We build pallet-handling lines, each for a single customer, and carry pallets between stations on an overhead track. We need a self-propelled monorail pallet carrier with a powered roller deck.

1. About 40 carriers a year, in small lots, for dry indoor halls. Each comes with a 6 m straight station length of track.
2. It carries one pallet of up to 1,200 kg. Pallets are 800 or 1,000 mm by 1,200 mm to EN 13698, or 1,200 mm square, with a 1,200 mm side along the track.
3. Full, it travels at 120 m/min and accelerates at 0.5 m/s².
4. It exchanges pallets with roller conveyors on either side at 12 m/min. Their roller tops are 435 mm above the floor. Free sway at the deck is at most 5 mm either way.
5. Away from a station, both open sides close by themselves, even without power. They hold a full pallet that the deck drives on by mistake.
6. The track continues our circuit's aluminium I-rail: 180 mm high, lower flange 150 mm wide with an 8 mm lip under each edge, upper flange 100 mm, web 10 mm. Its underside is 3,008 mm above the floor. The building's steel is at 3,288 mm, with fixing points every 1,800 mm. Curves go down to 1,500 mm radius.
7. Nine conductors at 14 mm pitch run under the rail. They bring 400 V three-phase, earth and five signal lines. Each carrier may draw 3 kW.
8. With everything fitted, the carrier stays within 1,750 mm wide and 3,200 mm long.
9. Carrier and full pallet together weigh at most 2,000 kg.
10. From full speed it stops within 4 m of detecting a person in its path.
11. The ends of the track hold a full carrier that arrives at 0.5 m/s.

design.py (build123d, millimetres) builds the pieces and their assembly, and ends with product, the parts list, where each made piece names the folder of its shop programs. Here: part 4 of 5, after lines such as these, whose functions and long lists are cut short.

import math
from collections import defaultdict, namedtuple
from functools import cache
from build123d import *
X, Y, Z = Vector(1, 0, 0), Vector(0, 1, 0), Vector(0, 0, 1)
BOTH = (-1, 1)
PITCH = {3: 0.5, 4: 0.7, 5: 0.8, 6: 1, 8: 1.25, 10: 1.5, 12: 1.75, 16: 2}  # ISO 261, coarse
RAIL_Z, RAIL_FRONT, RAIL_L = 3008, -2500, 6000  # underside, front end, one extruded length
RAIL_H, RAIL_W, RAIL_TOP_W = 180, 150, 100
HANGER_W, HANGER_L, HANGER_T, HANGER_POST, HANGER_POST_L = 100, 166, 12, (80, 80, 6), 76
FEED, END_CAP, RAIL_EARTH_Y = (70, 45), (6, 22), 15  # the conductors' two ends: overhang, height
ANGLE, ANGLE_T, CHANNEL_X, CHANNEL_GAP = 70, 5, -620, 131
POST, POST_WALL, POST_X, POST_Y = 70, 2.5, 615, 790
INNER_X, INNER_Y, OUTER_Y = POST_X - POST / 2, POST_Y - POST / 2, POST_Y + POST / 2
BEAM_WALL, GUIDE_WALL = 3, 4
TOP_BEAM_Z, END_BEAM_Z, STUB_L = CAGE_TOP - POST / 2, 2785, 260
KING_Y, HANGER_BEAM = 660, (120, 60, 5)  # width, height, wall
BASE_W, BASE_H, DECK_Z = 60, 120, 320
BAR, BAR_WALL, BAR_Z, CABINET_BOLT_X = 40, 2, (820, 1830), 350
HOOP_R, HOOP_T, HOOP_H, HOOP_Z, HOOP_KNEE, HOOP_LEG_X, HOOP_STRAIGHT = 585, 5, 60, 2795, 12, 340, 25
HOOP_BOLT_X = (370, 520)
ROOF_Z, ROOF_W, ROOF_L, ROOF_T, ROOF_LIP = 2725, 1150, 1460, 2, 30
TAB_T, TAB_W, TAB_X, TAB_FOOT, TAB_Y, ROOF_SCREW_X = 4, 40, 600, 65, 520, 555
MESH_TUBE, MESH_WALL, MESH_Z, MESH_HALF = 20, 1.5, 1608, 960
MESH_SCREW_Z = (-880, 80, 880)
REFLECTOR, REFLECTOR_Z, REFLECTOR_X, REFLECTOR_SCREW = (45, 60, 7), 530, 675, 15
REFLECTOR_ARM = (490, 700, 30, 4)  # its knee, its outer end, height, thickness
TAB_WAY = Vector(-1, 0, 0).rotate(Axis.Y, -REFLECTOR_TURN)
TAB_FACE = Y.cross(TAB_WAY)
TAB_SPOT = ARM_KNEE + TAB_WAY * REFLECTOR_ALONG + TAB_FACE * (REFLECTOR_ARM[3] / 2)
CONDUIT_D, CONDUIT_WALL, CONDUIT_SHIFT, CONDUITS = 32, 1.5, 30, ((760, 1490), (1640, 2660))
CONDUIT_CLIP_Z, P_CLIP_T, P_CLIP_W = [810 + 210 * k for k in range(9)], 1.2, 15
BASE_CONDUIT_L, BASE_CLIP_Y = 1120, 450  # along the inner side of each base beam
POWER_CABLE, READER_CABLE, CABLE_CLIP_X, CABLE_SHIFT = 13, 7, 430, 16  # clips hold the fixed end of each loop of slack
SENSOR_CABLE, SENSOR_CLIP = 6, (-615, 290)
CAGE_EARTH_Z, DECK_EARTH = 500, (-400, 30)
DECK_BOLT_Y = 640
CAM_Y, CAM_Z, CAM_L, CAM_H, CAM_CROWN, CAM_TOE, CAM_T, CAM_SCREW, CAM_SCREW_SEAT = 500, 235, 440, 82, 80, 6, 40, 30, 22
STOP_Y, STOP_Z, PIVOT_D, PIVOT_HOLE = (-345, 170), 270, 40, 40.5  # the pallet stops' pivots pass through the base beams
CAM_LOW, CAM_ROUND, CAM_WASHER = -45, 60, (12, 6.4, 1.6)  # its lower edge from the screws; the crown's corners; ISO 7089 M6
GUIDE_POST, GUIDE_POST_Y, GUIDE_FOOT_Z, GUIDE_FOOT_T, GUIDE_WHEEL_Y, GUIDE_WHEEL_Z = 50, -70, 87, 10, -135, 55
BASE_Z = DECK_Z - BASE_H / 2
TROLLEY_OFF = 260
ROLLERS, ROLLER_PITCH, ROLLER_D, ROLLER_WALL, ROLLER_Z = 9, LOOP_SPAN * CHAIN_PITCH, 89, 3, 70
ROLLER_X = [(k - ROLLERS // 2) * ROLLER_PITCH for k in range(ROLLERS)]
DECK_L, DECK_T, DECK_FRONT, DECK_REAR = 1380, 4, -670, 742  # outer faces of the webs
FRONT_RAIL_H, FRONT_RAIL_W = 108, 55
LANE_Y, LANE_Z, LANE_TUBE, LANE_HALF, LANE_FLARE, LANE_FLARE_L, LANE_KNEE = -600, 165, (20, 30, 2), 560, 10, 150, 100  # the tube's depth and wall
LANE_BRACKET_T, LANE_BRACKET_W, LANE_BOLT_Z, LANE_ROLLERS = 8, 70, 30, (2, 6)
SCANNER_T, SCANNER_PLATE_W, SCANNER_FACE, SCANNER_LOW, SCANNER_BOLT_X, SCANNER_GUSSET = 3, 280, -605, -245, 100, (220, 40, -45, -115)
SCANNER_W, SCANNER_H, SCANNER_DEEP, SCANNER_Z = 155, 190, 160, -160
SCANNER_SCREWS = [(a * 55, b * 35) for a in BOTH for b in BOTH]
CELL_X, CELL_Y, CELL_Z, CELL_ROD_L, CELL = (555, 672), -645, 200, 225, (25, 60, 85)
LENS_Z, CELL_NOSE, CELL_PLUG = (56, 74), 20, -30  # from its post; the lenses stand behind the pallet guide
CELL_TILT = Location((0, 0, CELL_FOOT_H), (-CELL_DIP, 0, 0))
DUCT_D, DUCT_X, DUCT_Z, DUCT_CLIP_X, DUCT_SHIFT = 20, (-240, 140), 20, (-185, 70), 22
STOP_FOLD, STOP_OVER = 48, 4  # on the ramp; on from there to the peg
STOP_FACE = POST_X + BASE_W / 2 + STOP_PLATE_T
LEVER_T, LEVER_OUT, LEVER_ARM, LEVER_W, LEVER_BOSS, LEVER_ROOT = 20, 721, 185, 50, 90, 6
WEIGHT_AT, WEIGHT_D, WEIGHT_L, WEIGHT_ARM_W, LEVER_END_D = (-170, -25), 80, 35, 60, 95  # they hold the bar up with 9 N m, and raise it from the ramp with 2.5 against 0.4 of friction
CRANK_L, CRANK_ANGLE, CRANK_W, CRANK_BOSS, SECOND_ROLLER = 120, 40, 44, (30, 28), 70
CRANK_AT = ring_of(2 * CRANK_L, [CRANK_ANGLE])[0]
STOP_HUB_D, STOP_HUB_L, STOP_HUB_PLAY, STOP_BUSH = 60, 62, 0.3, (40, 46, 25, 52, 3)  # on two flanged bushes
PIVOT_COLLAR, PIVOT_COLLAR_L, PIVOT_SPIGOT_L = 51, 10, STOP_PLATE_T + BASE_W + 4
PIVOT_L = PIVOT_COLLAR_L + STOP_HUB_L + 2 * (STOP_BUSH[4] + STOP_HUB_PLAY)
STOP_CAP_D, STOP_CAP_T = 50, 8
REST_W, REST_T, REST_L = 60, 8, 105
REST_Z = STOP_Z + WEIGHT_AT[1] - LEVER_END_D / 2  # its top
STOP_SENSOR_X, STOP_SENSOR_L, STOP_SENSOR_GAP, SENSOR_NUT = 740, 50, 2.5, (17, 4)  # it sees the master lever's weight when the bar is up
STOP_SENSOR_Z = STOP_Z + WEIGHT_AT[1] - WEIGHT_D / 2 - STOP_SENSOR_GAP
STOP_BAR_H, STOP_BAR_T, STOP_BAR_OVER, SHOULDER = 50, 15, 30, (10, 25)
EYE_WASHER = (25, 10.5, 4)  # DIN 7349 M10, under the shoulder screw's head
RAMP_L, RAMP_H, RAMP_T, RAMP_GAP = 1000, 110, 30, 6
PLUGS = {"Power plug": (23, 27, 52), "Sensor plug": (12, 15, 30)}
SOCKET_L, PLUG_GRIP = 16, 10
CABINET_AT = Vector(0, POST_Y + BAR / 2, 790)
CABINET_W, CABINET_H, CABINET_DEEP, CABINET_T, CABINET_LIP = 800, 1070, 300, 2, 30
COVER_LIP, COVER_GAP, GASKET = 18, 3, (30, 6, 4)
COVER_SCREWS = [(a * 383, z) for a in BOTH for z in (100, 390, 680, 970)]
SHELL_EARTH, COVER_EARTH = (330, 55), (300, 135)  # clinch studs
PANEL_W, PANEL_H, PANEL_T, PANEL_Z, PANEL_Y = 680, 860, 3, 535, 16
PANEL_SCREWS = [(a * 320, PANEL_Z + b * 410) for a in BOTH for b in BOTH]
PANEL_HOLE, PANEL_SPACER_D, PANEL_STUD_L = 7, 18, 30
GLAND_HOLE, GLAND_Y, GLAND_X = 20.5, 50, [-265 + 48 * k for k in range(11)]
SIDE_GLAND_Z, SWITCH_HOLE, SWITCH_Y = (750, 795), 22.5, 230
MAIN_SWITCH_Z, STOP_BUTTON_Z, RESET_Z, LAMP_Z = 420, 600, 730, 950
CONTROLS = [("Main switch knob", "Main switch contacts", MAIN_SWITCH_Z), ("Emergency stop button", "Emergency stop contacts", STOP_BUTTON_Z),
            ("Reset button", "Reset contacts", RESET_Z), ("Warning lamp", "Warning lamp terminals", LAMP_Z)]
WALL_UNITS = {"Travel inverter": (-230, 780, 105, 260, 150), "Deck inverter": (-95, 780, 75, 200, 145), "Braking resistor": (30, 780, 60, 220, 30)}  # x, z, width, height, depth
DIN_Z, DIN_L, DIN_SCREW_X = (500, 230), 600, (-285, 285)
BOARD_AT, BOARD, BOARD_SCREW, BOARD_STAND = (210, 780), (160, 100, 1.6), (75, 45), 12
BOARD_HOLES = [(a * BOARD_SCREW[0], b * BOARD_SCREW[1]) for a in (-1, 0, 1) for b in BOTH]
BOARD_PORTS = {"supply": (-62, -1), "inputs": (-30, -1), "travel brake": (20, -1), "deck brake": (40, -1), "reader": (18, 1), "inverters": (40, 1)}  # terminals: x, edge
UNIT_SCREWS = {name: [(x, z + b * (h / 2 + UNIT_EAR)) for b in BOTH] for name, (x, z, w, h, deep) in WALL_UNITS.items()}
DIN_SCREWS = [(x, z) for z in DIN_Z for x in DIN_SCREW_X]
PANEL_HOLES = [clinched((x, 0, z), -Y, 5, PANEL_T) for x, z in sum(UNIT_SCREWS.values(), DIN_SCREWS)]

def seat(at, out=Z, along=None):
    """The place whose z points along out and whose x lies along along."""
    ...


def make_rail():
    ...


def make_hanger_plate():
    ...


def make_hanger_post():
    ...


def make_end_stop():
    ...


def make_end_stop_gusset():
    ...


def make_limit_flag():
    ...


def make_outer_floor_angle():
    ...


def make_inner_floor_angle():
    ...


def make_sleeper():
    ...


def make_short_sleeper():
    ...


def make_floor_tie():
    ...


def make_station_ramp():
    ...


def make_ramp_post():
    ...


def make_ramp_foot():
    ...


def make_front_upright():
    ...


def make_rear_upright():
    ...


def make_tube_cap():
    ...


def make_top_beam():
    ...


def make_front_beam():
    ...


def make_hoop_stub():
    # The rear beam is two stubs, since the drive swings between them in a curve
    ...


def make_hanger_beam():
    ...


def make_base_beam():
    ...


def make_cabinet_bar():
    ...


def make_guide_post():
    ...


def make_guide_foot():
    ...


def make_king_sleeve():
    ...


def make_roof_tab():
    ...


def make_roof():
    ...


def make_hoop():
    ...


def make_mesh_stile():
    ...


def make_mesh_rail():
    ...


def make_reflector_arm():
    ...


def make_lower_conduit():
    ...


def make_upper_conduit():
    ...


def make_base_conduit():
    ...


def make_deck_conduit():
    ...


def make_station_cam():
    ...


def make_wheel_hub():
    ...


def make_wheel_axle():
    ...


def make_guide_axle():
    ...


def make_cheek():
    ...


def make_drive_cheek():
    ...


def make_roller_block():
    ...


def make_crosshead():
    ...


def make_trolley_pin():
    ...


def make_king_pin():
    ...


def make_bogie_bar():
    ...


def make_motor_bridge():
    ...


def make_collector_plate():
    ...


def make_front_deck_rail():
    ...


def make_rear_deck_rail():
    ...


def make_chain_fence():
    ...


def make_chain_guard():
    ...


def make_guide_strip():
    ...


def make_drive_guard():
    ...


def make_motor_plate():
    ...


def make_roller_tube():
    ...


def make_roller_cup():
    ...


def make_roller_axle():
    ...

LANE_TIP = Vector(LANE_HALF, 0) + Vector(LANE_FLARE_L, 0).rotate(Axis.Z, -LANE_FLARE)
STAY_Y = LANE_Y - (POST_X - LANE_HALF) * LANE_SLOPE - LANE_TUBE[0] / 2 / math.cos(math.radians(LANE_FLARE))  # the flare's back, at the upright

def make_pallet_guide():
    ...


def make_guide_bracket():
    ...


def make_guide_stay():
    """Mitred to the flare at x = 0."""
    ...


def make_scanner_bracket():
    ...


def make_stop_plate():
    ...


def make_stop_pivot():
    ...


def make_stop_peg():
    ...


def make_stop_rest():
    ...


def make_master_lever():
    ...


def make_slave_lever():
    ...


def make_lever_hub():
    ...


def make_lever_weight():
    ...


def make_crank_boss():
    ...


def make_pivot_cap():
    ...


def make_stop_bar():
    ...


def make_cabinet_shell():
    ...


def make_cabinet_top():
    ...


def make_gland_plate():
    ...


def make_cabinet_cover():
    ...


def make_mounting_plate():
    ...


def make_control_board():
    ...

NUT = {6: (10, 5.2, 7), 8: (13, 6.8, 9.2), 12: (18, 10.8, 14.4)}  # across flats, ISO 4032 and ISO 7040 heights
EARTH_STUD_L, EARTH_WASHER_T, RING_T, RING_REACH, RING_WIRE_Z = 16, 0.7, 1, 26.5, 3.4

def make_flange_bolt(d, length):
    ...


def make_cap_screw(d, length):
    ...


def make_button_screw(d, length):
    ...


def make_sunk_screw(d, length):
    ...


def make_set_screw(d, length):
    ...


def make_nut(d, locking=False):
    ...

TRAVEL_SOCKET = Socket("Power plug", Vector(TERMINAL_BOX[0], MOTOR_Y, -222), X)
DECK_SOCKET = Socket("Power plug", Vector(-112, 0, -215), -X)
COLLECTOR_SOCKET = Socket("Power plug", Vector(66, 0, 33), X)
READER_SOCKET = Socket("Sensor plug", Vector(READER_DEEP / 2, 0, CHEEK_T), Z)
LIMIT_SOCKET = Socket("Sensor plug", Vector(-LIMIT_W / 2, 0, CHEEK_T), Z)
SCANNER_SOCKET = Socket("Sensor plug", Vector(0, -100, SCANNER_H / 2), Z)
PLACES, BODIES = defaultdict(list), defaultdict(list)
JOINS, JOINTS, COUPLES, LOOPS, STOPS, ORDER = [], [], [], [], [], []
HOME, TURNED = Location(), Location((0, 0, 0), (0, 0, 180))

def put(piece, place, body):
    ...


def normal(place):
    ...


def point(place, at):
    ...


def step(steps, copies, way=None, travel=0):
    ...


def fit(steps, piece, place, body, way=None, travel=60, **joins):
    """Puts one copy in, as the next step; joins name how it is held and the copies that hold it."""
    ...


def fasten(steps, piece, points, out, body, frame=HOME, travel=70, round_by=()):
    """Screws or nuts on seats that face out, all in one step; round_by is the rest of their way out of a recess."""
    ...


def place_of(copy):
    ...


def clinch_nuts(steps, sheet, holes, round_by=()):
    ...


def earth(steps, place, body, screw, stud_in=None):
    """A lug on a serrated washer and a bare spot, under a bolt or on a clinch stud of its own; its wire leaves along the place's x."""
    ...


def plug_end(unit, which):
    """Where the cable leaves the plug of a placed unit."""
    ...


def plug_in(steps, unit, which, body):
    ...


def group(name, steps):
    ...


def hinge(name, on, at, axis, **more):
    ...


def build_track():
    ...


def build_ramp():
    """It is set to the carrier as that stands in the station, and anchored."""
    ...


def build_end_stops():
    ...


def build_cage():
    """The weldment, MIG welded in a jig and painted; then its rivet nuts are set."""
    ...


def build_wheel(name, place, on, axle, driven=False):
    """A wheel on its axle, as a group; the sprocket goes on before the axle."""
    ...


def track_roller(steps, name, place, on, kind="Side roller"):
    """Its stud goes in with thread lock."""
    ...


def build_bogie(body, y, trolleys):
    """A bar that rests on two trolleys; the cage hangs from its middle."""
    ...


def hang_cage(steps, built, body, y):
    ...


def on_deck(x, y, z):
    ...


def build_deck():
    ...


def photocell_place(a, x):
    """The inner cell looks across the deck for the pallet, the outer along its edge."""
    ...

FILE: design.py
def equip_deck(steps):
    body, deck, lane = "cage", Location((0, 0, DECK_Z)), []
    guide = fit(lane, "Pallet guide", on_deck(0, LANE_Y, LANE_Z), body)
    for k in LANE_ROLLERS:
        fit(lane, "Guide bracket", on_deck(ROLLER_X[k], 0, 0), body, -Y, weld=guide)
    for a in BOTH:
        fit(lane, "Guide stay", seat(on_deck(a * POST_X, STAY_Y, LANE_Z), Z * a, -Y), body, -Y, weld=guide)
    for a in BOTH:
        out = (X * a).rotate(Axis.Z, -a * LANE_FLARE)
        fit(lane, "Tube plug", seat(on_deck(a * LANE_TIP.X, LANE_Y + LANE_TIP.Y, LANE_Z), out, Z), body, out, 20, press=guide)
    step(steps, group("pallet guide", lane), Z, 200)
    fasten(steps, "Bolt M10x25", [(ROLLER_X[k], DECK_FRONT - LANE_BRACKET_T, ROLLER_Z) for k in LANE_ROLLERS], -Y, body, deck, 40)
    fasten(steps, "Bolt M8x20", [(ROLLER_X[k], DECK_FRONT - LANE_BRACKET_T, LANE_BOLT_Z) for k in LANE_ROLLERS], -Y, body, deck, 40)
    fit(steps, "Scanner bracket", deck, body, -Z)
    fasten(steps, "Bolt M8x16", [(a * SCANNER_BOLT_X, -DECK_BOLT_Y, -SCANNER_T) for a in BOTH], -Z, body, deck, 25)
    step(steps, [put(piece, on_deck(0, SCANNER_FACE, SCANNER_Z), body) for piece in ("Scanner mount", "Scanner housing", "Scanner window")], -Y, 100)
    fasten(steps, "Bolt M6x16", [(x, SCANNER_FACE + SCANNER_T, SCANNER_Z + z) for x, z in SCANNER_SCREWS], Y, body, deck)
    plug_in(steps, "Scanner housing-1", SCANNER_SOCKET, body)
    duct = []
    tube = fit(duct, "Deck conduit", seat(on_deck(DUCT_X[0], DECK_FRONT - DUCT_D / 2 - P_CLIP_T, DUCT_Z), X), body)
    for x, a in zip(DUCT_CLIP_X, BOTH):
        fit(duct, "Deck conduit clip", seat(on_deck(x, DECK_FRONT, DUCT_Z + DUCT_SHIFT), -Y, -Z), body, X * a, 100, clamp=tube)
    step(steps, group("deck conduit", duct), -Y, 40)
    fasten(steps, "Nylon-patch screw M6x12", [(x, DECK_FRONT - 2 * P_CLIP_T, DUCT_Z + DUCT_SHIFT) for x in DUCT_CLIP_X], -Y, body, deck, 30)
    for a in BOTH:
        for x in CELL_X:
            fasten(steps, "Nut M12", [(a * x, CELL_Y, FRONT_RAIL_H - DECK_T)], -Z, body, deck, 5, (Y * 90, Z * 150) if x < POST_X else (X * a * 60,))
            fasten(steps, "Photocell post", [(a * x, CELL_Y, CELL_Z + 15)], Z, body, deck, CELL_ROD_L + 10)
            fasten(steps, "Nut M12", [(a * x, CELL_Y, FRONT_RAIL_H)], Z, body, deck, 130)
            fasten(steps, "Nut M12", [(a * x, CELL_Y, CELL_Z - NUT[12][1])], Z, body, deck, 40)
            fit(steps, "Photocell", photocell_place(a, x), body, Z, 30)


SENSOR_AT = (-STOP_SENSOR_X, STOP_Y[0] + WEIGHT_AT[0])


def build_pallet_stop(steps, side, turn, fold):
    out, parts, levers, eye = normal(turn * seat((0, 0, 0), -X)), [], [], Vector(0, 0, LEVER_ARM).rotate(Axis.X, -fold)
    bar_body, hub_out = f"{side} stop bar", STOP_FACE + PIVOT_COLLAR_L + STOP_BUSH[4] + STOP_HUB_PLAY
    bar_face = LEVER_T + (SHOULDER[1] - LEVER_T - EYE_WASHER[2]) / 2  # the lever has half the shoulder's spare length on each side
    fit(parts, "Stop bar", turn * seat(Vector(bar_face - LEVER_OUT + STOP_BAR_T / 2, sum(STOP_Y) / 2, STOP_Z) + eye, X, Y), bar_body)
    for y, piece, body in zip(STOP_Y, ("Master lever", "Slave lever"), (f"{side} stop", f"{side} slave lever")):
        own, frame = [], turn * seat((-LEVER_OUT, y, STOP_Z), X, Y) * Location((0, 0, 0), (0, 0, -fold))
        levers.append(fit(own, piece, frame, body))
        hub = fit(own, "Lever hub", turn * seat((-hub_out, y, STOP_Z), -X), body, out, 70, weld=levers[-1])
        fit(own, "Lever weight", frame * seat((*WEIGHT_AT, 0), -Z), body, out, weld=levers[-1])
        if piece == "Master lever":
            fit(own, "Crank boss", frame * seat((*CRANK_AT, 0), -Z), body, out, weld=levers[-1])
        fit(own, "Lever bush", turn * seat((-hub_out, y, STOP_Z), X), body, -out, 30, press=hub)
        fit(own, "Lever bush", turn * seat((-hub_out - STOP_HUB_L, y, STOP_Z), -X), body, out, 30, press=hub)
        if piece == "Master lever":
            track_roller(own, f"{side} ramp roller", frame * seat((*CRANK_AT, -CRANK_BOSS[1]), -Z), body)
            track_roller(own, f"{side} steel roller", frame * seat((0, SECOND_ROLLER, 0), -Z), body, "Steel roller")
        step(parts, group(body, own), out, 50)
        fasten(parts, "Eye washer", [(0, LEVER_ARM, bar_face - SHOULDER[1] + EYE_WASHER[2])], -Z, bar_body, frame, 20)
        fasten(parts, "Shoulder screw", [(0, LEVER_ARM, bar_face)], -Z, bar_body, frame, 45)
    step(steps, group(bar_body, parts), out, 110)
    fit(steps, "Sensor nut", turn * Location((*SENSOR_AT, REST_Z)), "cage", out, 40)
    fit(steps, "Stop sensor", turn * Location((*SENSOR_AT, STOP_SENSOR_Z)), "cage", -Z, 30)
    fasten(steps, "Sensor nut", [(*SENSOR_AT, REST_Z - REST_T)], -Z, "cage", turn, STOP_SENSOR_L)
    ends = [(-STOP_FACE - PIVOT_L, y, STOP_Z) for y in STOP_Y]
    fasten(steps, "Pivot cap", ends, -X, "cage", turn)
    fasten(steps, "Nylon-patch sunk screw M8x20", [(x - STOP_CAP_T, y, z) for x, y, z in ends], -X, "cage", turn)
    pivots, eyes = ([point(turn, Vector(LEVER_T / 2 - LEVER_OUT, y, STOP_Z) + arm) for y in STOP_Y] for arm in (Vector(), eye))
    k, ends = 1 if turn is HOME else 2, (-fold, STOP_FOLD + STOP_OVER - fold)
    hinge(f"{side} stop", "cage", pivots[0], out, range=list(ends), **({"after": {"travel": -RAMP_L}} if fold else {}))  # it rises once it is off the ramp
    hinge(bar_body, f"{side} stop", eyes[0], out)
    hinge(f"{side} slave lever", "cage", pivots[1], out)
    LOOPS.append({"between": [bar_body, f"{side} slave lever"], "at": list(eyes[1]), "axis": list(out)})
    STOPS.extend({"joint": f"{side} stop", "at": at, "between": [levers[0], other]} for at, other in zip(ends, (f"Stop rest-{2 * k - 1}", f"Stop peg-{k}")))
    face = POST_X + BASE_W / 2
    fit(steps, "Station cam", turn * seat((-face, CAM_Y, CAM_Z), -X, -Y), "cage", out)
    for piece, rise in (("Cam washer", 0), ("Nylon-patch cap screw M6x40", CAM_WASHER[2])):
        fasten(steps, piece, [(-face - CAM_SCREW_SEAT - rise, CAM_Y + b * CAM_SCREW, CAM_Z) for b in BOTH], -X, "cage", turn)


CONDUIT_Y = OUTER_Y + CONDUIT_D / 2 + P_CLIP_T
BASE_CONDUIT_X, BASE_CONDUIT_Z = POST_X - BASE_W / 2 - CONDUIT_D / 2 - P_CLIP_T, BASE_Z - CONDUIT_SHIFT
CABLE_CLIPS = {"front": ("Power cable clip", POWER_CABLE, seat((CABLE_CLIP_X, -KING_Y, TOP_BEAM_Z + HANGER_BEAM[1] / 2), Z, X)),
               "rear": ("Power cable clip", POWER_CABLE, seat((CABLE_CLIP_X, KING_Y, TOP_BEAM_Z + HANGER_BEAM[1] / 2), Z, X)),
               "motor": ("Power cable clip", POWER_CABLE, seat((CABLE_CLIP_X, POST_Y, END_BEAM_Z - POST / 2), -Z, Y)),
               "reader": ("Reader cable clip", READER_CABLE, seat((-CABLE_CLIP_X, POST_Y, END_BEAM_Z + POST / 2), Z, Y)),
               "limit": ("Reader cable clip", READER_CABLE, seat((CABLE_CLIP_X, POST_Y, END_BEAM_Z + POST / 2), Z, Y)),
               **{side: ("Sensor cable clip", SENSOR_CABLE, turn * seat((-POST_X - BASE_W / 2, *SENSOR_CLIP), -X, -Z)) for side, turn in (("aisle", HOME), ("station", TURNED))}}
EARTHS = {"rail": seat((0, RAIL_FRONT + RAIL_EARTH_Y, RAIL_Z + RAIL_H), Z, -Y), "cage": seat((POST_X, OUTER_Y, CAGE_EARTH_Z), Y, -X),
          "bond": seat((-POST_X, OUTER_Y, CAGE_EARTH_Z), Y, -Z), "deck": seat(on_deck(DECK_EARTH[0], DECK_REAR, DECK_EARTH[1]), Y, -X),
          "shell": seat(CABINET_AT + Vector(SHELL_EARTH[0], CABINET_T, SHELL_EARTH[1]), Y, -X),
          "cover": seat(CABINET_AT + Vector(COVER_EARTH[0], CABINET_DEEP + GASKET[2], COVER_EARTH[1]), -Y, -X)}


def clad_cage(steps):
    body = "cage"
    fit(steps, "Roof", (0, 0, ROOF_Z), body, -Z, 100)
    tabs = [(a * ROOF_SCREW_X, b * TAB_Y) for a in BOTH for b in BOTH]
    fasten(steps, "Bolt M8x20", [(x, y, ROOF_Z) for x, y in tabs], -Z, body)
    fasten(steps, "Lock nut M8", [(x, y, ROOF_Z + ROOF_T + TAB_T) for x, y in tabs], Z, body, travel=130)
    for b, turn in zip(BOTH, (HOME, TURNED)):
        fit(steps, "Hoop", turn * Location((0, -OUTER_Y, HOOP_Z)), body, Y * b)
        fasten(steps, "Bolt M8x25", [(a * x, -OUTER_Y - HOOP_T, END_BEAM_Z) for a in BOTH for x in HOOP_BOLT_X], -Y, body, turn)
        panel, frame = [], turn * Location((0, MESH_TUBE / 2 - INNER_Y, MESH_Z))
        stiles = [fit(panel, "Mesh stile", frame * Location((-POST_X, 0, 0)), body)]
        rails = [put("Mesh rail", frame * Location((0, 0, k * MESH_HALF)), body) for k in (-1, 0, 1)]
        step(panel, rails, Y * -b, 40)
        stiles.append(fit(panel, "Mesh stile", frame * Location((POST_X, 0, 0)), body, Y * -b))
        JOINS.extend([rail, stile, "weld"] for rail in rails for stile in stiles)
        fit(panel, "Wire mesh", frame * Location((0, MESH_TUBE / 2, 0)), body, Y * -b, weld=stiles + rails)
        step(steps, group("front mesh" if b < 0 else "rear mesh", panel), Y * -b, 100)
        fasten(steps, "Nylon-patch screw M6x20", [(a * POST_X, MESH_WALL - MESH_TUBE / 2, z) for a in BOTH for z in MESH_SCREW_Z], Y, body, frame)
    for a in BOTH:
        arm = put("Reflector arm", seat((a * POST_X, INNER_Y, REFLECTOR_Z), -Y, X * a), body)
        steps.append({"put": [arm], "path": [[0, -60, 0], [a * 400, 0, 0]]})
        fasten(steps, "Nylon-patch screw M6x20", [(a * POST_X + b * REFLECTOR_SCREW, INNER_Y - REFLECTOR_ARM[3], REFLECTOR_Z) for b in BOTH], -Y, body)
        for at, out, along in (((REFLECTOR_X - POST_X, 0, REFLECTOR_ARM[3]), Z, X), (TAB_SPOT, TAB_FACE, -TAB_WAY)):
            place = place_of(arm) * seat(at, out, along)
            fit(steps, "Reflector", place, body, normal(place), 30, glue=arm)
        for piece, (low, high) in zip(("Lower conduit", "Upper conduit"), CONDUITS):
            run, heights = [], [z for z in CONDUIT_CLIP_Z if low < z < high]
            tube = fit(run, piece, (a * POST_X - CONDUIT_SHIFT, CONDUIT_Y, low), body)
            for z in heights:
                fit(run, "Conduit clip", seat((a * POST_X, OUTER_Y, z), Y, -X), body, Z, high - z + P_CLIP_W, clamp=tube)
            step(steps, group(f"{tube} clipped", run), Y, 50)
            fasten(steps, "Nylon-patch screw M6x20", [(a * POST_X, OUTER_Y + 2 * P_CLIP_T, z) for z in heights], Y, body)
        run, wall = [], POST_X - BASE_W / 2
        tube = fit(run, "Base conduit", seat((a * BASE_CONDUIT_X, -BASE_CONDUIT_L / 2, BASE_CONDUIT_Z), Y), body)
        for b in BOTH:
            fit(run, "Conduit clip", seat((a * wall, b * BASE_CLIP_Y, BASE_Z), X * -a, -Z), body, Y * b, 130, clamp=tube)
        step(steps, group(f"{tube} clipped", run), X * -a, 50)
        fasten(steps, "Nylon-patch screw M6x20", [(a * (wall - 2 * P_CLIP_T), b * BASE_CLIP_Y, BASE_Z) for b in BOTH], X * -a, body)
    for piece, _, place in CABLE_CLIPS.values():
        fit(steps, piece, place, body, normal(place), 30)
        fasten(steps, "Nylon-patch screw M6x20", [(0, 0, 2 * P_CLIP_T)], Z, body, place, 40)
    for name, screw in (("cage", "Bolt M6x16"), ("bond", "Bolt M6x16"), ("deck", "Bolt M6x12")):
        earth(steps, EARTHS[name], body, screw)


DIN_SIZE = {"Circuit breaker": (54, 90, 75, 3), "Branch breaker": (54, 90, 75, 3), "Contactor": (45, 80, 90, 4), "Safety relay": (68, 100, 115, 10),
            "Brake relay": (16, 80, 70, 2), "Power supply": (63, 125, 115, 4), "Branch fuse module": (36, 90, 70, 4), "Terminal row": (500, 60, 50, 50),
            "Rail bus modem": (22, 100, 100, 3), "Isolating relay": (12, 80, 70, 1)}  # width, height, depth, poles
DIN_UNITS = {"main breaker": ("Circuit breaker", 0, -248), "first contactor": ("Contactor", 0, -193), "second contactor": ("Contactor", 0, -143),
             "deck breaker": ("Branch breaker", 0, -88), "safety": ("Safety relay", 0, -20), "deck brake": ("Brake relay", 0, 30),
             "travel brake": ("Brake relay", 0, 52), "supply breaker": ("Branch breaker", 0, 95), "supply": ("Power supply", 0, 163),
             "fuses": ("Branch fuse module", 0, 222), "terminals": ("Terminal row", 1, -30), "modem": ("Rail bus modem", 1, 235),
             "release": ("Isolating relay", 1, 255), "message": ("Isolating relay", 1, 270)}  # piece, rail, x


def build_cabinet():
    steps, body, frame, t = [], "cage", Location(CABINET_AT), CABINET_T
    shell = fit(steps, "Cabinet shell", frame, body)
    fit(steps, "Gland plate", frame, body, -Z, weld=shell)
    fit(steps, "Cabinet top", frame * Location((0, 0, CABINET_H - t)), body, Z, weld=shell)
    pressed = []
    for a in BOTH:
        pressed += fasten(steps, "Blind clinch nut M6", [(x, CABINET_DEEP - t, z) for x, z in COVER_SCREWS if a * x > 0], -Y, body, frame, 10, (X * -a * 50, Y * 50))
    pressed += fasten(steps, "Blind clinch nut M6", [(a * CABINET_BOLT_X, t, z - CABINET_AT.Z) for a in BOTH for z in BAR_Z], Y, body, frame, CABINET_DEEP + 10)
    studs = [put("Panel stud", frame * seat((x, 0, z), Y), body) for x, z in PANEL_SCREWS]
    step(steps, studs, -Y, PANEL_STUD_L + 10)
    JOINS.extend([name, shell, "press"] for name in pressed + studs)
    fasten(steps, "Panel spacer", [(x, t, z) for x, z in PANEL_SCREWS], Y, body, frame, CABINET_DEEP + 10)
    earth(steps, EARTHS["shell"], body, "Lock nut M6", shell)
    panel, face = [], frame * Location((0, PANEL_Y + PANEL_T, 0))
    plate = fit(panel, "Mounting plate", frame * Location((0, PANEL_Y, 0)), body)
    clinch_nuts(panel, plate, PANEL_HOLES)
    feet = [(BOARD_AT[0] + x, BOARD_AT[1] + z) for x, z in BOARD_HOLES]
    stands = [put("Standoff M3x12", face * seat((x, -PANEL_T, z), Y), body) for x, z in feet]
    step(panel, stands, -Y, 20)
    JOINS.extend([name, plate, "press"] for name in stands)
    fit(panel, "Control board", face * seat((BOARD_AT[0], BOARD_STAND - PANEL_T, BOARD_AT[1]), Y, -X), body, Y)
    fasten(panel, "Cap screw M3x8", [(x, BOARD_STAND - PANEL_T + BOARD[2], z) for x, z in feet], Y, body, face)
    for piece, (x, z, *_) in WALL_UNITS.items():
        fit(panel, piece, face * Location((x, 0, z)), body, Y)
        fasten(panel, "Nylon-patch screw M5x10", [(x, 3, z) for x, z in UNIT_SCREWS[piece]], Y, body, face)
    rails = [fit(panel, "Top-hat rail", face * Location((0, 0, z)), body, Y) for z in DIN_Z]
    fasten(panel, "Nylon-patch screw M5x8", [(x, 1, z) for x, z in DIN_SCREWS], Y, body, face)
    for piece, rail, x in DIN_UNITS.values():
        fit(panel, piece, face * Location((x, 0, DIN_Z[rail])), body, Y, snap=rails[rail])
    step(steps, group("mounting plate", panel), Y, CABINET_DEEP)
    fasten(steps, "Flange nut M6", [(x, 0, z) for x, z in PANEL_SCREWS], Y, body, face)
    fasten(steps, "Cable gland", [(x, GLAND_Y, 0) for x in GLAND_X], -Z, body, frame, 20)
    fasten(steps, "Gland nut", [(x, GLAND_Y, t) for x in GLAND_X], Z, body, frame, 20)
    fasten(steps, "Cable gland", [(-CABINET_W / 2, GLAND_Y, z) for z in SIDE_GLAND_Z], -X, body, frame, 20)
    fasten(steps, "Gland nut", [(t - CABINET_W / 2, GLAND_Y, z) for z in SIDE_GLAND_Z], X, body, frame, 40, (Y * CABINET_DEEP,))
    for head, contacts, z in CONTROLS:
        fasten(steps, head, [(-CABINET_W / 2, SWITCH_Y, z)], -X, body, frame, 25)
        fasten(steps, contacts, [(t - CABINET_W / 2, SWITCH_Y, z)], X, body, frame, 35, (Y * 150,))
    return group("cabinet", steps)


def build_carrier():
    steps = []
    step(steps, build_cage())
    deck = build_deck()
    steps.append({"put": [deck], "path": [[0, 0, 260], [-1500, 0, 0]]})
    fasten(steps, "Bolt M8x16", [on_deck(a * POST_X, b * DECK_BOLT_Y, -BEAM_WALL) for a in BOTH for b in BOTH], -Z, "cage", travel=140)
    equip_deck(steps)
    build_pallet_stop(steps, "aisle", HOME, 0)
    build_pallet_stop(steps, "station", TURNED, STOP_FOLD)
    step(steps, build_wheel("guide wheel", Location((CHANNEL_X, GUIDE_WHEEL_Y, GUIDE_WHEEL_Z)), "cage", "Guide axle")[0], -Z, 30)
    fasten(steps, "Bolt M12x30", [(CHANNEL_X, GUIDE_WHEEL_Y, GUIDE_FOOT_Z + GUIDE_FOOT_T)], Z, "cage", travel=40)
    for body, y, trolleys in (("front bogie", -KING_Y, ("lead trolley", "second trolley")), ("rear bogie", KING_Y, ("third trolley", "drive trolley"))):
        hang_cage(steps, build_bogie(body, y, trolleys), body, y)
    step(steps, build_cabinet(), Y, 100)
    fasten(steps, "Bolt M6x12", [(a * CABINET_BOLT_X, CABINET_AT.Y - BAR_WALL, z) for a in BOTH for z in BAR_Z], -Y, "cage")
    clad_cage(steps)
    lid, at = [], CABINET_AT + Vector(0, CABINET_DEEP + GASKET[2], CABINET_H / 2)
    cover = fit(lid, "Cabinet cover", at, "cage")
    earth(lid, EARTHS["cover"], "cage", "Lock nut M6", cover)
    fit(lid, "Cover gasket", at, "cage", -Y, 30, glue=cover)
    fasten(lid, "Cover spacer", [(x, 0, z - CABINET_H / 2) for x, z in COVER_SCREWS], -Y, "cage", Location(at), 30)
    step(steps, group("cabinet cover", lid), Y, 60)
    fasten(steps, "Bolt M6x16", [(x, CABINET_DEEP + GASKET[2] + CABINET_T, z) for x, z in COVER_SCREWS], Y, "cage", Location(CABINET_AT))
    return group("carrier", steps)


def lay(d, finish, *way):
    """A cable along corner points, bent to a radius of five diameters where its runs are long enough; a body's name holds for the points after it."""
    body, corners = "cage", []
    for item in way:
        if isinstance(item, str):
            body = item
        else:
            corners.append((body, Vector(item)))
    runs = [b[1] - a[1] for a, b in zip(corners, corners[1:])]
    through = [(*corners[0], runs[0].normalized())]
    for (body, at), before, after in zip(corners[1:], runs, runs[1:]):
        back = min(5 * d * math.tan(math.radians(before.get_angle(after)) / 2) + 2, 0.48 * before.length, 0.48 * after.length)
        through += [(body, at - before.normalized() * back, before.normalized()), (body, at + after.normalized() * back, after.normalized())]
    through.append((*corners[-1], runs[-1].normalized()))
    return {"d": d, "finish": finish, "through": [[body, [round(v, 1) for v in at], [round(v, 3) for v in way]] for body, at, way in through]}


BLACK_CABLE, GREY_CABLE, BLUE_WIRE, GREEN_WIRE = "black rubber", "grey plastic", "blue plastic", "green plastic"


def inside(x, deep, z):
    """A point in the cabinet, in front of the mounting plate."""
    return CABINET_AT + Vector(x, PANEL_Y + PANEL_T + deep, z)


def terminal(name, up, dx=0, deep=30):
    """On top of a unit on a top-hat rail (up 1) or under it (-1)."""
    piece, rail, x = DIN_UNITS[name]
    return inside(x + dx, deep, DIN_Z[rail] + up * DIN_SIZE[piece][1] / 2)


def lay_outside():
    black, grey, green = BLACK_CABLE, GREY_CABLE, GREEN_WIRE
    gland_y, aisle, station, duct = CABINET_AT.Y + GLAND_Y, -POST_X - CONDUIT_SHIFT, POST_X - CONDUIT_SHIFT, DECK_FRONT - DUCT_D / 2 - P_CLIP_T
    gland = lambda k, z: [(GLAND_X[k], gland_y, z), (GLAND_X[k], gland_y, terminal("terminals", -1).Z)]
    clip = lambda name, *along: [point(CABLE_CLIPS[name][2], (CABLE_SHIFT, y, CABLE_CLIPS[name][1] / 2 + P_CLIP_T)) for y in along]
    ring = lambda name, *along: [point(EARTHS[name], (RING_REACH + x, 0, EARTH_WASHER_T + RING_WIRE_Z)) for x in along]
    collector, box, deck, reader, limit, scanner = (plug_end(f"{unit}-1", which) for unit, which in (
        ("Collector", COLLECTOR_SOCKET), ("Travel gearmotor", TRAVEL_SOCKET), ("Deck gearmotor", DECK_SOCKET), ("Code reader", READER_SOCKET),
        ("Limit switch", LIMIT_SOCKET), ("Scanner housing", SCANNER_SOCKET)))
    feed, side = (RAIL_FRONT - FEED[0], RAIL_Z - FEED[1] / 2), [CABINET_AT.Z + z for z in SIDE_GLAND_Z]
    cables = [
        lay(POWER_CABLE, black, "lead trolley", collector, collector + X * 200, "cage", (520, collector.Y + 40, 2940), *clip("front", -130), *clip("rear", 260),
            (CABLE_CLIP_X + CABLE_SHIFT, KING_Y + 260, 2745), (station + 7, CONDUIT_Y, 2745), (station + 7, CONDUIT_Y, 660), *gland(8, 660)),
        lay(POWER_CABLE, black, "drive trolley", box, box + X * 90, box + Vector(90, 90, 90), "cage", (345, 1020, 2742), *clip("motor", -85, 60),
            (station - 7, CONDUIT_Y, 2725), (station - 7, CONDUIT_Y, 685), *gland(9, 685)),
        lay(12, grey, deck, deck - X * 90, (deck.X - 90, 620, deck.Z), (GLAND_X[3], 740, deck.Z), *gland(3, deck.Z)),
        lay(READER_CABLE, black, "drive trolley", reader, reader - X * 60, "cage", (-270, 920, 2950), *clip("reader", -110, 50), (-560, 850, 2880),
            (aisle - 30, CONDUIT_Y, 2880), (aisle, CONDUIT_Y + 1, 2740), (aisle, CONDUIT_Y, side[1]), (-470, gland_y, side[1]),
            (-350, gland_y, side[1]), inside(-350, 65, 612), inside(-45, 65, 612), terminal("safety", 1, -25, 65)),
        lay(READER_CABLE, black, "drive trolley", limit, limit + X * 60, "cage", (270, 920, 2950), *clip("limit", 110, -50), (560, 850, 2880),
            (625, 870, 2880), (625, 870, 2735), (station, CONDUIT_Y + 10, 2700), (station, CONDUIT_Y + 10, 710), *gland(10, 710)),
        lay(8, grey, scanner, scanner + Z * 60, on_deck(200, -745, DUCT_Z), on_deck(200, duct, DUCT_Z), on_deck(-290, duct, DUCT_Z),
            (-290, duct - 10, BASE_CONDUIT_Z + 7), (-BASE_CONDUIT_X, -640, BASE_CONDUIT_Z + 7), (-BASE_CONDUIT_X, CONDUIT_Y + 15, BASE_CONDUIT_Z + 7), (aisle, CONDUIT_Y + 15, 600), (aisle, CONDUIT_Y, 700),
            (aisle, CONDUIT_Y, side[0]), (-470, gland_y, side[0]), (-335, gland_y, side[0]), inside(-335, 50, 602), inside(-35, 50, 602), terminal("safety", 1, -15, 50))]
    for a, name, turn, glands in zip(BOTH, ("aisle", "station"), (HOME, TURNED), ((1, 0, 2), (4, 5, 7))):
        levels = [590 - 15 * k if a < 0 else 545 + 15 * k for k in glands]
        for x, run, k, z in zip(CELL_X, (BASE_CONDUIT_X - 5, BASE_CONDUIT_X + 5), glands, levels):
            plug, apron = point(photocell_place(a, x) * CELL_TILT, (0, CELL_PLUG, -14)), DECK_FRONT - 20
            down = [on_deck(a * x, apron, 30), on_deck(a * run, apron, 20)] if x > POST_X else []
            cables.append(lay(6, grey, plug, plug - Z * 36, on_deck(a * (x if down else run), apron, 110), *down,
                              (a * run, apron, BASE_CONDUIT_Z - 5), (a * run, gland_y + 30, BASE_CONDUIT_Z - 5), (a * run, gland_y + 30, z), *gland(k, z)))
        tail, (first, last), run = point(turn, (*SENSOR_AT, STOP_SENSOR_Z - STOP_SENSOR_L)), clip(name, -43, 100), a * (BASE_CONDUIT_X - 9)
        under, z = DECK_Z - BASE_H - 20, BASE_CONDUIT_Z + 4 if a < 0 else DECK_Z - BASE_H - 20
        cables.append(lay(SENSOR_CABLE, grey, tail, tail - Z * 35, (first.X, first.Y, tail.Z - 35), first, last, (last.X, last.Y, under), (run, last.Y, under),
                          *[(run, last.Y, z)] * (a < 0), (run, gland_y + 45, z), (run, gland_y + 45, levels[2]), *gland(glands[2], levels[2])))
    return cables + [  # the building's supply, and the earth wires
        lay(16, black, "track", (0, *feed), (0, feed[0] - 150, feed[1]), (0, feed[0] - 150, RAIL_Z + RAIL_H + 2 * HANGER_T + HANGER_POST_L)),
        lay(5, green, "track", (30, feed[0] + 30, RAIL_Z), (30, feed[0] + 10, RAIL_Z + 100), *ring("rail", 60, 0)),
        lay(6, green, *ring("cage", 0, 40), (480, gland_y - 25, 480), (GLAND_X[6], gland_y - 25, 480), (GLAND_X[6], gland_y - 25, 670), *gland(6, 720)),
        lay(5, green, *ring("bond", 0, 40), (-555, OUTER_Y + 12, 400), *ring("deck", 90, 0)),
        lay(5, green, *ring("shell", 0, 50), inside(190, 31, 70), terminal("terminals", -1, 220, 31)),
        lay(5, green, *ring("cover", 0, 60), inside(60, 220, 50), inside(143, 31, 90), terminal("terminals", -1, 173, 31))]


def lay_inside():
    black, grey, blue, t = BLACK_CABLE, GREY_CABLE, BLUE_WIRE, terminal
    wall, switch_y = CABINET_T - CABINET_W / 2 + 28, SWITCH_Y - PANEL_Y - PANEL_T
    port = lambda name: inside(BOARD_AT[0] - BOARD_PORTS[name][0], 14, BOARD_AT[1] + BOARD_PORTS[name][1] * (BOARD[1] / 2 - 2))
    row = lambda x, up=1, deep=25: t("terminals", up, x - DIN_UNITS["terminals"][2], deep)
    control = lambda z: inside(wall, switch_y, z)

    def unit(name, up, dx=0, deep=100):
        x, z, _, h, _ = WALL_UNITS[name]
        return inside(x + dx, deep, z + up * h / 2)

    def link(d, finish, start, z, *way):
        """Up or down from a terminal to a level, across, and up or down to the next point."""
        z += CABINET_AT.Z
        return lay(d, finish, start, (start.X, start.Y, z), (way[0].X, way[0].Y, z), *way)

    return [
        # 400 V
        link(8, black, row(-260), 310, control(MAIN_SWITCH_Z - 24)),
        lay(8, black, control(MAIN_SWITCH_Z + 24), control(500), inside(-310, 130, 595), inside(-258, 30, 595), t("main breaker", 1, -10)),
        link(8, black, t("main breaker", -1, 10), 400, t("first contactor", -1, 8)),
        link(8, black, t("first contactor", 1), 590, t("second contactor", 1)),
        link(8, black, t("second contactor", -1, -12, 45), 410, inside(-155, 130, 520), inside(-200, 130, 580), inside(-200, 100, 610), unit("Travel inverter", -1, 30)),
        link(8, black, t("second contactor", -1, 10), 400, t("deck breaker", -1, 8)),
        link(8, black, t("deck breaker", 1), 628, unit("Deck inverter", -1, 7)),
        lay(8, black, unit("Travel inverter", -1, -35), inside(-265, 100, 620), inside(-280, 140, 560), inside(-280, 140, 345), inside(200, 25, 345), row(200)),
        lay(8, black, unit("Deck inverter", -1, -20), inside(-115, 100, 645), inside(-125, 165, 600), inside(-125, 165, 320), inside(-120, 25, 320), row(-120)),
        link(6, black, unit("Travel inverter", 1), 950, unit("Braking resistor", 1, 0, 26)),
        link(6, black, t("main breaker", -1, -10, 45), 378, t("supply breaker", -1, 0, 45)),
        link(6, black, t("supply breaker", 1), 602, t("supply", 1, -15)),
        # 24 V
        link(5, blue, t("supply", -1, 10), 400, t("fuses", -1, -10)),
        link(5, blue, t("fuses", 1, 8, 20), 660, port("supply")),
        link(5, blue, t("fuses", 1, -8, 45), 612, t("safety", 1, 28, 70)),
        link(5, blue, t("fuses", -1, 0, 15), 330, row(160, 1, 15)),
        link(5, blue, t("fuses", -1, 10, 20), 375, t("modem", 1, 0, 65)),
        # Safety circuit
        lay(5, blue, control(STOP_BUTTON_Z + 18), control(655), inside(-10, switch_y - 20, 640), inside(-10, 50, 620), t("safety", 1, 10, 50)),
        lay(5, blue, control(RESET_Z - 15), control(680), inside(-20, switch_y - 20, 665), inside(-20, 60, 635), t("safety", 1, 0, 60)),
        lay(5, blue, control(LAMP_Z - 15), control(900), inside(-28, switch_y - 20, 700), inside(-28, 75, 645), t("safety", 1, -8, 75)),
        link(5, blue, unit("Braking resistor", -1, 15, 20), 590, t("safety", 1, 22, 20)),
        link(5, blue, t("safety", 1, -28, 20), 586, unit("Travel inverter", -1, 0, 70)),
        link(5, blue, t("safety", 1, -5, 35), 640, unit("Deck inverter", -1, 28, 70)),
        link(5, blue, t("safety", -1, -28, 15), 418, t("second contactor", -1, 0, 15)),
        link(5, blue, t("safety", -1, -20, 55), 390, t("first contactor", -1, -12, 55)),
        link(5, blue, t("safety", -1, 15, 42), 418, t("deck brake", -1, 0, 42)),
        link(5, blue, t("safety", -1, 8, 62), 405, t("travel brake", -1, 0, 42)),
        link(7, blue, t("safety", -1, -8, 25), 360, row(-75)),
        link(5, blue, t("safety", -1, 0, 75), 362, t("release", 1, 0, 42)),
        link(5, blue, t("safety", -1, 25, 75), 388, t("message", 1, 0, 42)),
        # Control board
        lay(7, blue, port("inputs"), port("inputs") - Z * 50, inside(256, 45, 610), inside(256, 25, 310), inside(120, 25, 310), row(120)),
        link(5, blue, port("travel brake"), 640, t("travel brake", 1)),
        link(5, blue, port("deck brake"), 652, t("deck brake", 1, 0, 40)),
        *[lay(5, blue, t(name, -1, 0, 20), row(DIN_UNITS[name][2], 1, 20)) for name in ("deck brake", "travel brake")],
        link(5, grey, port("reader"), 890, inside(100, 40, 630), inside(-2, 78, 630), t("safety", 1, 18, 78)),
        link(5, grey, port("inverters"), 925, unit("Deck inverter", 1)),
        link(5, grey, unit("Deck inverter", 1, -20, 120), 945, unit("Travel inverter", 1, 30, 120)),
        link(5, grey, port("inverters") + X * 7.5, 870, inside(302, 30, 330), inside(235, 30, 330), t("modem", 1)),
        # To conductors 5 to 9
        *[link(5, grey, t(name, -1, 0, 15), 145 - 12 * k, row(200 - 25 * k, -1, 15)) for k, name in enumerate(("modem", "release", "message"))]]


def made(material, finish):
    return {"material": material, "finish": finish}


def bought(name, finish, grams, material="steel", threads=(), **more):
    return {"bought": name, "finish": finish, "material": material, "grams": grams, **({"threads": list(threads)} if threads else {}), **more}


def thread(male, d, start, end, pitch=None):
    return {"male": male, "d": d, "pitch": pitch or PITCH[d], "from": list(start), "to": list(end)}


def socket_thread(which):
    return thread(True, PLUGS[which.plug][0], which.at + which.out * SOCKET_L, which.at + which.out * (SOCKET_L - PLUG_GRIP - 2), 1)


def plug_thread(plug):
    return thread(False, PLUGS[plug][0], (0, 0, -PLUG_GRIP), (0, 0, 0), 1)


def rivet_nut(d, length, grip, grams):
    return bought(f"blind rivet nut M{d}, countersunk head, knurled, sheet {grip}, steel", "zinc steel", grams, threads=[thread(False, d, (0, 0, 1.1 * d - length), (0, 0, -length))])


def flange_bolt(d, length):
    return bought(f"hex flange bolt M{d} x {length}, class 8.8, zinc plated, locking patch, DIN 6921", "zinc steel", round(0.00785 * make_flange_bolt(d, length).volume, 1),
                  "steel, class 8.8", [thread(True, d, (0, 0, 0), (0, 0, -length))])


YELLOW, WHITE, BLACK, CABINET_GREY, ZINC = "#dcb81c paint", "white paint", "black paint", "#b9bcb8 paint", "zinc steel"
S235, S355, DC01, ALU, ALU_SHEET = "mild steel S235", "structural steel S355", "steel DC01", "aluminium 6061-T6", "aluminium 5052-H32"
MADE = {
    "Rail": made("aluminium 6063-T6", "aluminium"),
    "Hanger plate": made(S235, ZINC),
    "Hanger post": made(S235, ZINC),
    "End stop": made(S235, ZINC),
    "End stop gusset": made(S235, ZINC),
    "Limit flag": made(S235, ZINC),
    "Ramp post": made(S235, ZINC),
    "Ramp foot": made(S235, ZINC),
    "Station ramp": made("acetal (POM)", "white plastic"),
    "Outer floor angle": made(S235, WHITE),
    "Inner floor angle": made(S235, WHITE),
    "Sleeper": made(S235, WHITE),
    "Short sleeper": made(S235, WHITE),
    "Floor tie": made(S235, WHITE),
    "Front upright": made(S235, YELLOW),
    "Rear upright": made(S235, YELLOW),
    "Tube cap": made(S235, YELLOW),
    "Top beam": made(S235, YELLOW),
    "Front beam": made(S235, YELLOW),
    "Hoop stub": made(S235, YELLOW),
    "Hanger beam": made(S355, YELLOW),
    "Base beam": made(S235, YELLOW),
    "Cabinet bar": made(S235, YELLOW),
    "Guide post": made(S235, YELLOW),
    "Guide foot": made(S235, YELLOW),
    "King sleeve": made(S235, YELLOW),
    "Roof tab": made(S235, YELLOW),
    "Stop plate": made(S235, YELLOW),
    "Stop pivot": made(S355, YELLOW),
    "Stop peg": made(S235, YELLOW),
    "Stop rest": made(S235, YELLOW),
    "Hoop": made(S235, YELLOW),
    "Pallet guide": made(S355, YELLOW),
    "Guide bracket": made(S355, YELLOW),
    "Scanner bracket": made(S235, YELLOW),
    "Master lever": made("structural steel S690QL", YELLOW),
    "Slave lever": made("structural steel S690QL", YELLOW),
    "Lever hub": made(S235, YELLOW),
    "Lever weight": made(S235, YELLOW),
    "Crank boss": made(S235, YELLOW),
    "Roof": made(ALU_SHEET, YELLOW),
    "Mesh stile": made(S235, BLACK),
    "Mesh rail": made(S235, BLACK),
    "Motor plate": made(S235, ZINC),
    "Reflector arm": made(S235, ZINC),
    "Collector plate": made(S235, ZINC),
    "Front deck rail": made(S235, ZINC),
    "Rear deck rail": made(S235, ZINC),
    "Chain fence": made(DC01, ZINC),
    "Roller tube": made(S235, ZINC),
    "Roller cup": made(S235, ZINC),
    "Stop bar": made("aluminium 7075-T6", "aluminium"),
    "Lower conduit": made("PVC", "light grey plastic"),
    "Upper conduit": made("PVC", "light grey plastic"),

    "Base conduit": made("PVC", "light grey plastic"),
    "Deck conduit": made("PVC", "light grey plastic"),
    "Station cam": made("acetal (POM)", "white plastic"),
    "Cheek": made(ALU, YELLOW),
    "Drive cheek": made(ALU, YELLOW),
    "Roller block": made(ALU, YELLOW),
    "Crosshead": made(ALU, YELLOW),
    "Bogie bar": made(ALU, YELLOW),
    "Motor bridge": made(ALU, YELLOW),
    "Wheel hub": made(ALU, "aluminium"),
    "Wheel axle": made("steel C45", "steel"),
    "Guide axle": made("steel C45", "steel"),
    "Roller axle": made("steel C45", "steel"),
    "Trolley pin": made("alloy steel 42CrMo4", "steel"),
    "King pin": made("alloy steel 42CrMo4", "steel"),
    "Pivot cap": made("free-cutting steel 11SMnPb30", "blackened steel"),
    "Chain guard": made(DC01, "#3a3634 paint"),
    "Guide strip": made(S235, "#3a3634 paint"),
    "Drive guard": made(DC01, "#3a3634 paint"),
    "Cabinet shell": made(ALU_SHEET, CABINET_GREY),
    "Cabinet top": made(ALU_SHEET, CABINET_GREY),
    "Gland plate": made(ALU_SHEET, CABINET_GREY),
    "Cabinet cover": made(ALU_SHEET, CABINET_GREY),
    "Mounting plate": made(ALU_SHEET, "aluminium"),
    "Control board": made("FR4", "green"),
    "Guide stay": made(S235, YELLOW),
}

WHEEL_BEARING_NAME = "double-row angular contact ball bearing 3205-2RS C3, 25 x 52 x 20.6"
THRUST_NAME = "axial ball bearing 51106, 30 x 47 x 11, greased"
KING_BEARING_NAME = "angular contact spherical plain bearing GAC35F, 35 x 62 x 18, PTFE lined"
TYRE_NAME = "band tyre 125 x 40, polyurethane on a steel band, bore 105 JS7, 400 kg"
CONDUCTOR_NAME = "insulated conductor rail, copper, 100 A, 6 m"
SIDE_ROLLER_NAME = "stud-type track roller bearing 44 x 18, M12, polyurethane tyre"
STEEL_ROLLER_NAME = "stud-type track roller bearing 44 x 18, M12, steel ring"
FLANGED_ROLLER_NAME = "stud-type track roller bearing 44 x 25, M12, polyurethane tyre, steel flange 56"
TRAVEL_MOTOR_NAME = ("helical-bevel gear motor with differential, three-phase induction, 400 V 1.5 kW at 50 Hz, run to 87 Hz, ratio 8.25, 78 N m, "
                     "brake 10 N m with hand release, encoder, thermistor")
DECK_MOTOR_NAME = "helical gear motor, three-phase induction, 400 V 0.37 kW, ratio 32, 43 rpm, 75 N m, brake 5 N m, encoder"
SCANNER_NAME = "safety laser scanner, 180 degrees, 4 m protective field, warning field, field sets, 24 V, with its mount"
STUD_THREAD = thread(True, 12, (0, 0, 0), (0, 0, -16))
PANEL_BUSH, PANEL_NUT = thread(True, 22, (0, 0, 0), (0, 0, -14), 1.5), thread(False, 22, (0, 0, 0), (0, 0, 14), 1.5)
PAYLOAD_KG = 1200
CURVE_R = 1500  # the tightest curve of a circuit; it sets how far the swivels turn
KING_SWING, TROLLEY_SWING = (round(math.degrees(math.asin(half / CURVE_R))) for half in (KING_Y, TROLLEY_OFF))

if __name__ == "__main__":
    MOUNTED = build_track()
    step(ORDER, build_carrier(), -Y, KING_Y + TROLLEY_OFF + HOOP_R - RAIL_FRONT)  # fed onto the open end of the rail
    BUFFERS = build_end_stops()
    MOUNTED.extend(build_ramp())

    assembly = Compound(children=[
        *[at * make_rail() for at in PLACES["Rail"]],  # Rail
        *[at * make_hanger_plate() for at in PLACES["Hanger plate"]],  # Hanger plate
        *[at * make_hanger_post() for at in PLACES["Hanger post"]],  # Hanger post
        *[at * make_end_stop() for at in PLACES["End stop"]],  # End stop
        *[at * make_end_stop_gusset() for at in PLACES["End stop gusset"]],  # End stop gusset
        *[at * make_limit_flag() for at in PLACES["Limit flag"]],  # Limit flag
        *[at * make_ramp_post() for at in PLACES["Ramp post"]],  # Ramp post
        *[at * make_ramp_foot() for at in PLACES["Ramp foot"]],  # Ramp foot
        *[at * make_station_ramp() for at in PLACES["Station ramp"]],  # Station ramp
        *[at * make_outer_floor_angle() for at in PLACES["Outer floor angle"]],  # Outer floor angle
        *[at * make_inner_floor_angle() for at in PLACES["Inner floor angle"]],  # Inner floor angle
        *[at * make_sleeper() for at in PLACES["Sleeper"]],  # Sleeper
        *[at * make_short_sleeper() for at in PLACES["Short sleeper"]],  # Short sleeper
        *[at * make_floor_tie() for at in PLACES["Floor tie"]],  # Floor tie
        *[at * make_front_upright() for at in PLACES["Front upright"]],  # Front upright
        *[at * make_rear_upright() for at in PLACES["Rear upright"]],  # Rear upright
        *[at * make_tube_cap() for at in PLACES["Tube cap"]],  # Tube cap
        *[at * make_top_beam() for at in PLACES["Top beam"]],  # Top beam
        *[at * make_front_beam() for at in PLACES["Front beam"]],  # Front beam
        *[at * make_hoop_stub() for at in PLACES["Hoop stub"]],  # Hoop stub
        *[at * make_hanger_beam() for at in PLACES["Hanger beam"]],  # Hanger beam
        *[at * make_base_beam() for at in PLACES["Base beam"]],  # Base beam
        *[at * make_cabinet_bar() for at in PLACES["Cabinet bar"]],  # Cabinet bar
        *[at * make_guide_post() for at in PLACES["Guide post"]],  # Guide post
        *[at * make_guide_foot() for at in PLACES["Guide foot"]],  # Guide foot
        *[at * make_king_sleeve() for at in PLACES["King sleeve"]],  # King sleeve
        *[at * make_roof_tab() for at in PLACES["Roof tab"]],  # Roof tab
        *[at * make_stop_plate() for at in PLACES["Stop plate"]],  # Stop plate
        *[at * make_stop_pivot() for at in PLACES["Stop pivot"]],  # Stop pivot
        *[at * make_stop_peg() for at in PLACES["Stop peg"]],  # Stop peg
        *[at * make_stop_rest() for at in PLACES["Stop rest"]],  # Stop rest
        *[at * make_hoop() for at in PLACES["Hoop"]],  # Hoop
        *[at * make_pallet_guide() for at in PLACES["Pallet guide"]],  # Pallet guide
        *[at * make_guide_bracket() for at in PLACES["Guide bracket"]],  # Guide bracket
        *[at * make_guide_stay() for at in PLACES["Guide stay"]],  # Guide stay
        *[at * make_scanner_bracket() for at in PLACES["Scanner bracket"]],  # Scanner bracket
        *[at * make_master_lever() for at in PLACES["Master lever"]],  # Master lever
        *[at * make_slave_lever() for at in PLACES["Slave lever"]],  # Slave lever
        *[at * make_lever_hub() for at in PLACES["Lever hub"]],  # Lever hub
        *[at * make_lever_weight() for at in PLACES["Lever weight"]],  # Lever weight
        *[at * make_crank_boss() for at in PLACES["Crank boss"]],  # Crank boss
        *[at * make_roof() for at in PLACES["Roof"]],  # Roof
        *[at * make_mesh_stile() for at in PLACES["Mesh stile"]],  # Mesh stile
        *[at * make_mesh_rail() for at in PLACES["Mesh rail"]],  # Mesh rail
        *[at * make_motor_plate() for at in PLACES["Motor plate"]],  # Motor plate
        *[at * make_reflector_arm() for at in PLACES["Reflector arm"]],  # Reflector arm
        *[at * make_collector_plate() for at in PLACES["Collector plate"]],  # Collector plate
        *[at * make_front_deck_rail() for at in PLACES["Front deck rail"]],  # Front deck rail
        *[at * make_rear_deck_rail() for at in PLACES["Rear deck rail"]],  # Rear deck rail
        *[at * make_chain_fence() for at in PLACES["Chain fence"]],  # Chain fence
        *[at * make_roller_tube() for at in PLACES["Roller tube"]],  # Roller tube
        *[at * make_roller_cup() for at in PLACES["Roller cup"]],  # Roller cup
        *[at * make_stop_bar() for at in PLACES["Stop bar"]],  # Stop bar
        *[at * make_lower_conduit() for at in PLACES["Lower conduit"]],  # Lower conduit
        *[at * make_upper_conduit() for at in PLACES["Upper conduit"]],  # Upper conduit
        *[at * make_base_conduit() for at in PLACES["Base conduit"]],  # Base conduit
        *[at * make_deck_conduit() for at in PLACES["Deck conduit"]],  # Deck conduit
        *[at * make_station_cam() for at in PLACES["Station cam"]],  # Station cam
        *[at * make_cheek() for at in PLACES["Cheek"]],  # Cheek
        *[at * make_drive_cheek() for at in PLACES["Drive cheek"]],  # Drive cheek
        *[at * make_roller_block() for at in PLACES["Roller block"]],  # Roller block
        *[at * make_crosshead() for at in PLACES["Crosshead"]],  # Crosshead
        *[at * make_bogie_bar() for at in PLACES["Bogie bar"]],  # Bogie bar
        *[at * make_motor_bridge() for at in PLACES["Motor bridge"]],  # Motor bridge
        *[at * make_wheel_hub() for at in PLACES["Wheel hub"]],  # Wheel hub
        *[at * make_wheel_axle() for at in PLACES["Wheel axle"]],  # Wheel axle
        *[at * make_guide_axle() for at in PLACES["Guide axle"]],  # Guide axle
        *[at * make_roller_axle() for at in PLACES["Roller axle"]],  # Roller axle
        *[at * make_trolley_pin() for at in PLACES["Trolley pin"]],  # Trolley pin
        *[at * make_king_pin() for at in PLACES["King pin"]],  # King pin
        *[at * make_pivot_cap() for at in PLACES["Pivot cap"]],  # Pivot cap
        *[at * make_chain_guard() for at in PLACES["Chain guard"]],  # Chain guard
        *[at * make_guide_strip() for at in PLACES["Guide strip"]],  # Guide strip
        *[at * make_drive_guard() for at in PLACES["Drive guard"]],  # Drive guard
        *[at * make_cabinet_shell() for at in PLACES["Cabinet shell"]],  # Cabinet shell
        *[at * make_cabinet_top() for at in PLACES["Cabinet top"]],  # Cabinet top
        *[at * make_gland_plate() for at in PLACES["Gland plate"]],  # Gland plate
        *[at * make_cabinet_cover() for at in PLACES["Cabinet cover"]],  # Cabinet cover
        *[at * make_mounting_plate() for at in PLACES["Mounting plate"]],  # Mounting plate
        *[at * make_control_board() for at in PLACES["Control board"]],  # Control board
        *[at * make_flange_bolt(6, 12) for at in PLACES["Bolt M6x12"]],  # Bolt M6x12
        *[at * make_flange_bolt(6, 16) for at in PLACES["Bolt M6x16"]],  # Bolt M6x16
        *[at * make_flange_bolt(8, 16) for at in PLACES["Bolt M8x16"]],  # Bolt M8x16
        *[at * make_flange_bolt(8, 20) for at in PLACES["Bolt M8x20"]],  # Bolt M8x20
        *[at * make_flange_bolt(8, 25) for at in PLACES["Bolt M8x25"]],  # Bolt M8x25
        *[at * make_flange_bolt(10, 25) for at in PLACES["Bolt M10x25"]],  # Bolt M10x25
        *[at * make_flange_bolt(12, 30) for at in PLACES["Bolt M12x30"]],  # Bolt M12x30
        *[at * make_flange_bolt(12, 40) for at in PLACES["Bolt M12x40"]],  # Bolt M12x40
        *[at * make_flange_bolt(12, 50) for at in PLACES["Bolt M12x50"]],  # Bolt M12x50
        *[at * make_cap_screw(3, 8) for at in PLACES["Cap screw M3x8"]],  # Cap screw M3x8
        *[at * make_cap_screw(5, 50) for at in PLACES["Nylon-patch cap screw M5x50"]],  # Nylon-patch cap screw M5x50
        *[at * make_cap_screw(5, 55) for at in PLACES["Nylon-patch cap screw M5x55"]],  # Nylon-patch cap screw M5x55
        *[at * make_cap_screw(6, 40) for at in PLACES["Nylon-patch cap screw M6x40"]],  # Nylon-patch cap screw M6x40
        *[at * make_cap_screw(6, 45) for at in PLACES["Nylon-patch cap screw M6x45"]],  # Nylon-patch cap screw M6x45
        *[at * make_cap_screw(8, 50) for at in PLACES["Nylon-patch cap screw M8x50"]],  # Nylon-patch cap screw M8x50
        *[at * make_button_screw(5, 8) for at in PLACES["Nylon-patch screw M5x8"]],  # Nylon-patch screw M5x8
        *[at * make_button_screw(5, 10) for at in PLACES["Nylon-patch screw M5x10"]],  # Nylon-patch screw M5x10
        *[at * make_button_screw(6, 10) for at in PLACES["Nylon-patch screw M6x10"]],  # Nylon-patch screw M6x10
        *[at * make_button_screw(6, 12) for at in PLACES["Nylon-patch screw M6x12"]],  # Nylon-patch screw M6x12
        *[at * make_button_screw(6, 20) for at in PLACES["Nylon-patch screw M6x20"]],  # Nylon-patch screw M6x20
        *[at * make_button_screw(8, 16) for at in PLACES["Nylon-patch screw M8x16"]],  # Nylon-patch screw M8x16
        *[at * make_sunk_screw(6, 16) for at in PLACES["Nylon-patch sunk screw M6x16"]],  # Nylon-patch sunk screw M6x16
        *[at * make_sunk_screw(6, 20) for at in PLACES["Nylon-patch sunk screw M6x20"]],  # Nylon-patch sunk screw M6x20
        *[at * make_sunk_screw(8, 20) for at in PLACES["Nylon-patch sunk screw M8x20"]],  # Nylon-patch sunk screw M8x20
        *[at * make_sunk_screw(10, 30) for at in PLACES["Nylon-patch sunk screw M10x30"]],  # Nylon-patch sunk screw M10x30
        *[at * make_sunk_screw(10, 40) for at in PLACES["Nylon-patch sunk screw M10x40"]],  # Nylon-patch sunk screw M10x40
        *[at * make_sunk_screw(10, 50) for at in PLACES["Nylon-patch sunk screw M10x50"]],  # Nylon-patch sunk screw M10x50
        *[at * make_set_screw(6, 10) for at in PLACES["Nylon-patch set screw M6x10"]],  # Nylon-patch set screw M6x10
        *[at * make_nut(12) for at in PLACES["Nut M12"]],  # Nut M12
        *[at * make_nut(6, True) for at in PLACES["Lock nut M6"]],  # Lock nut M6
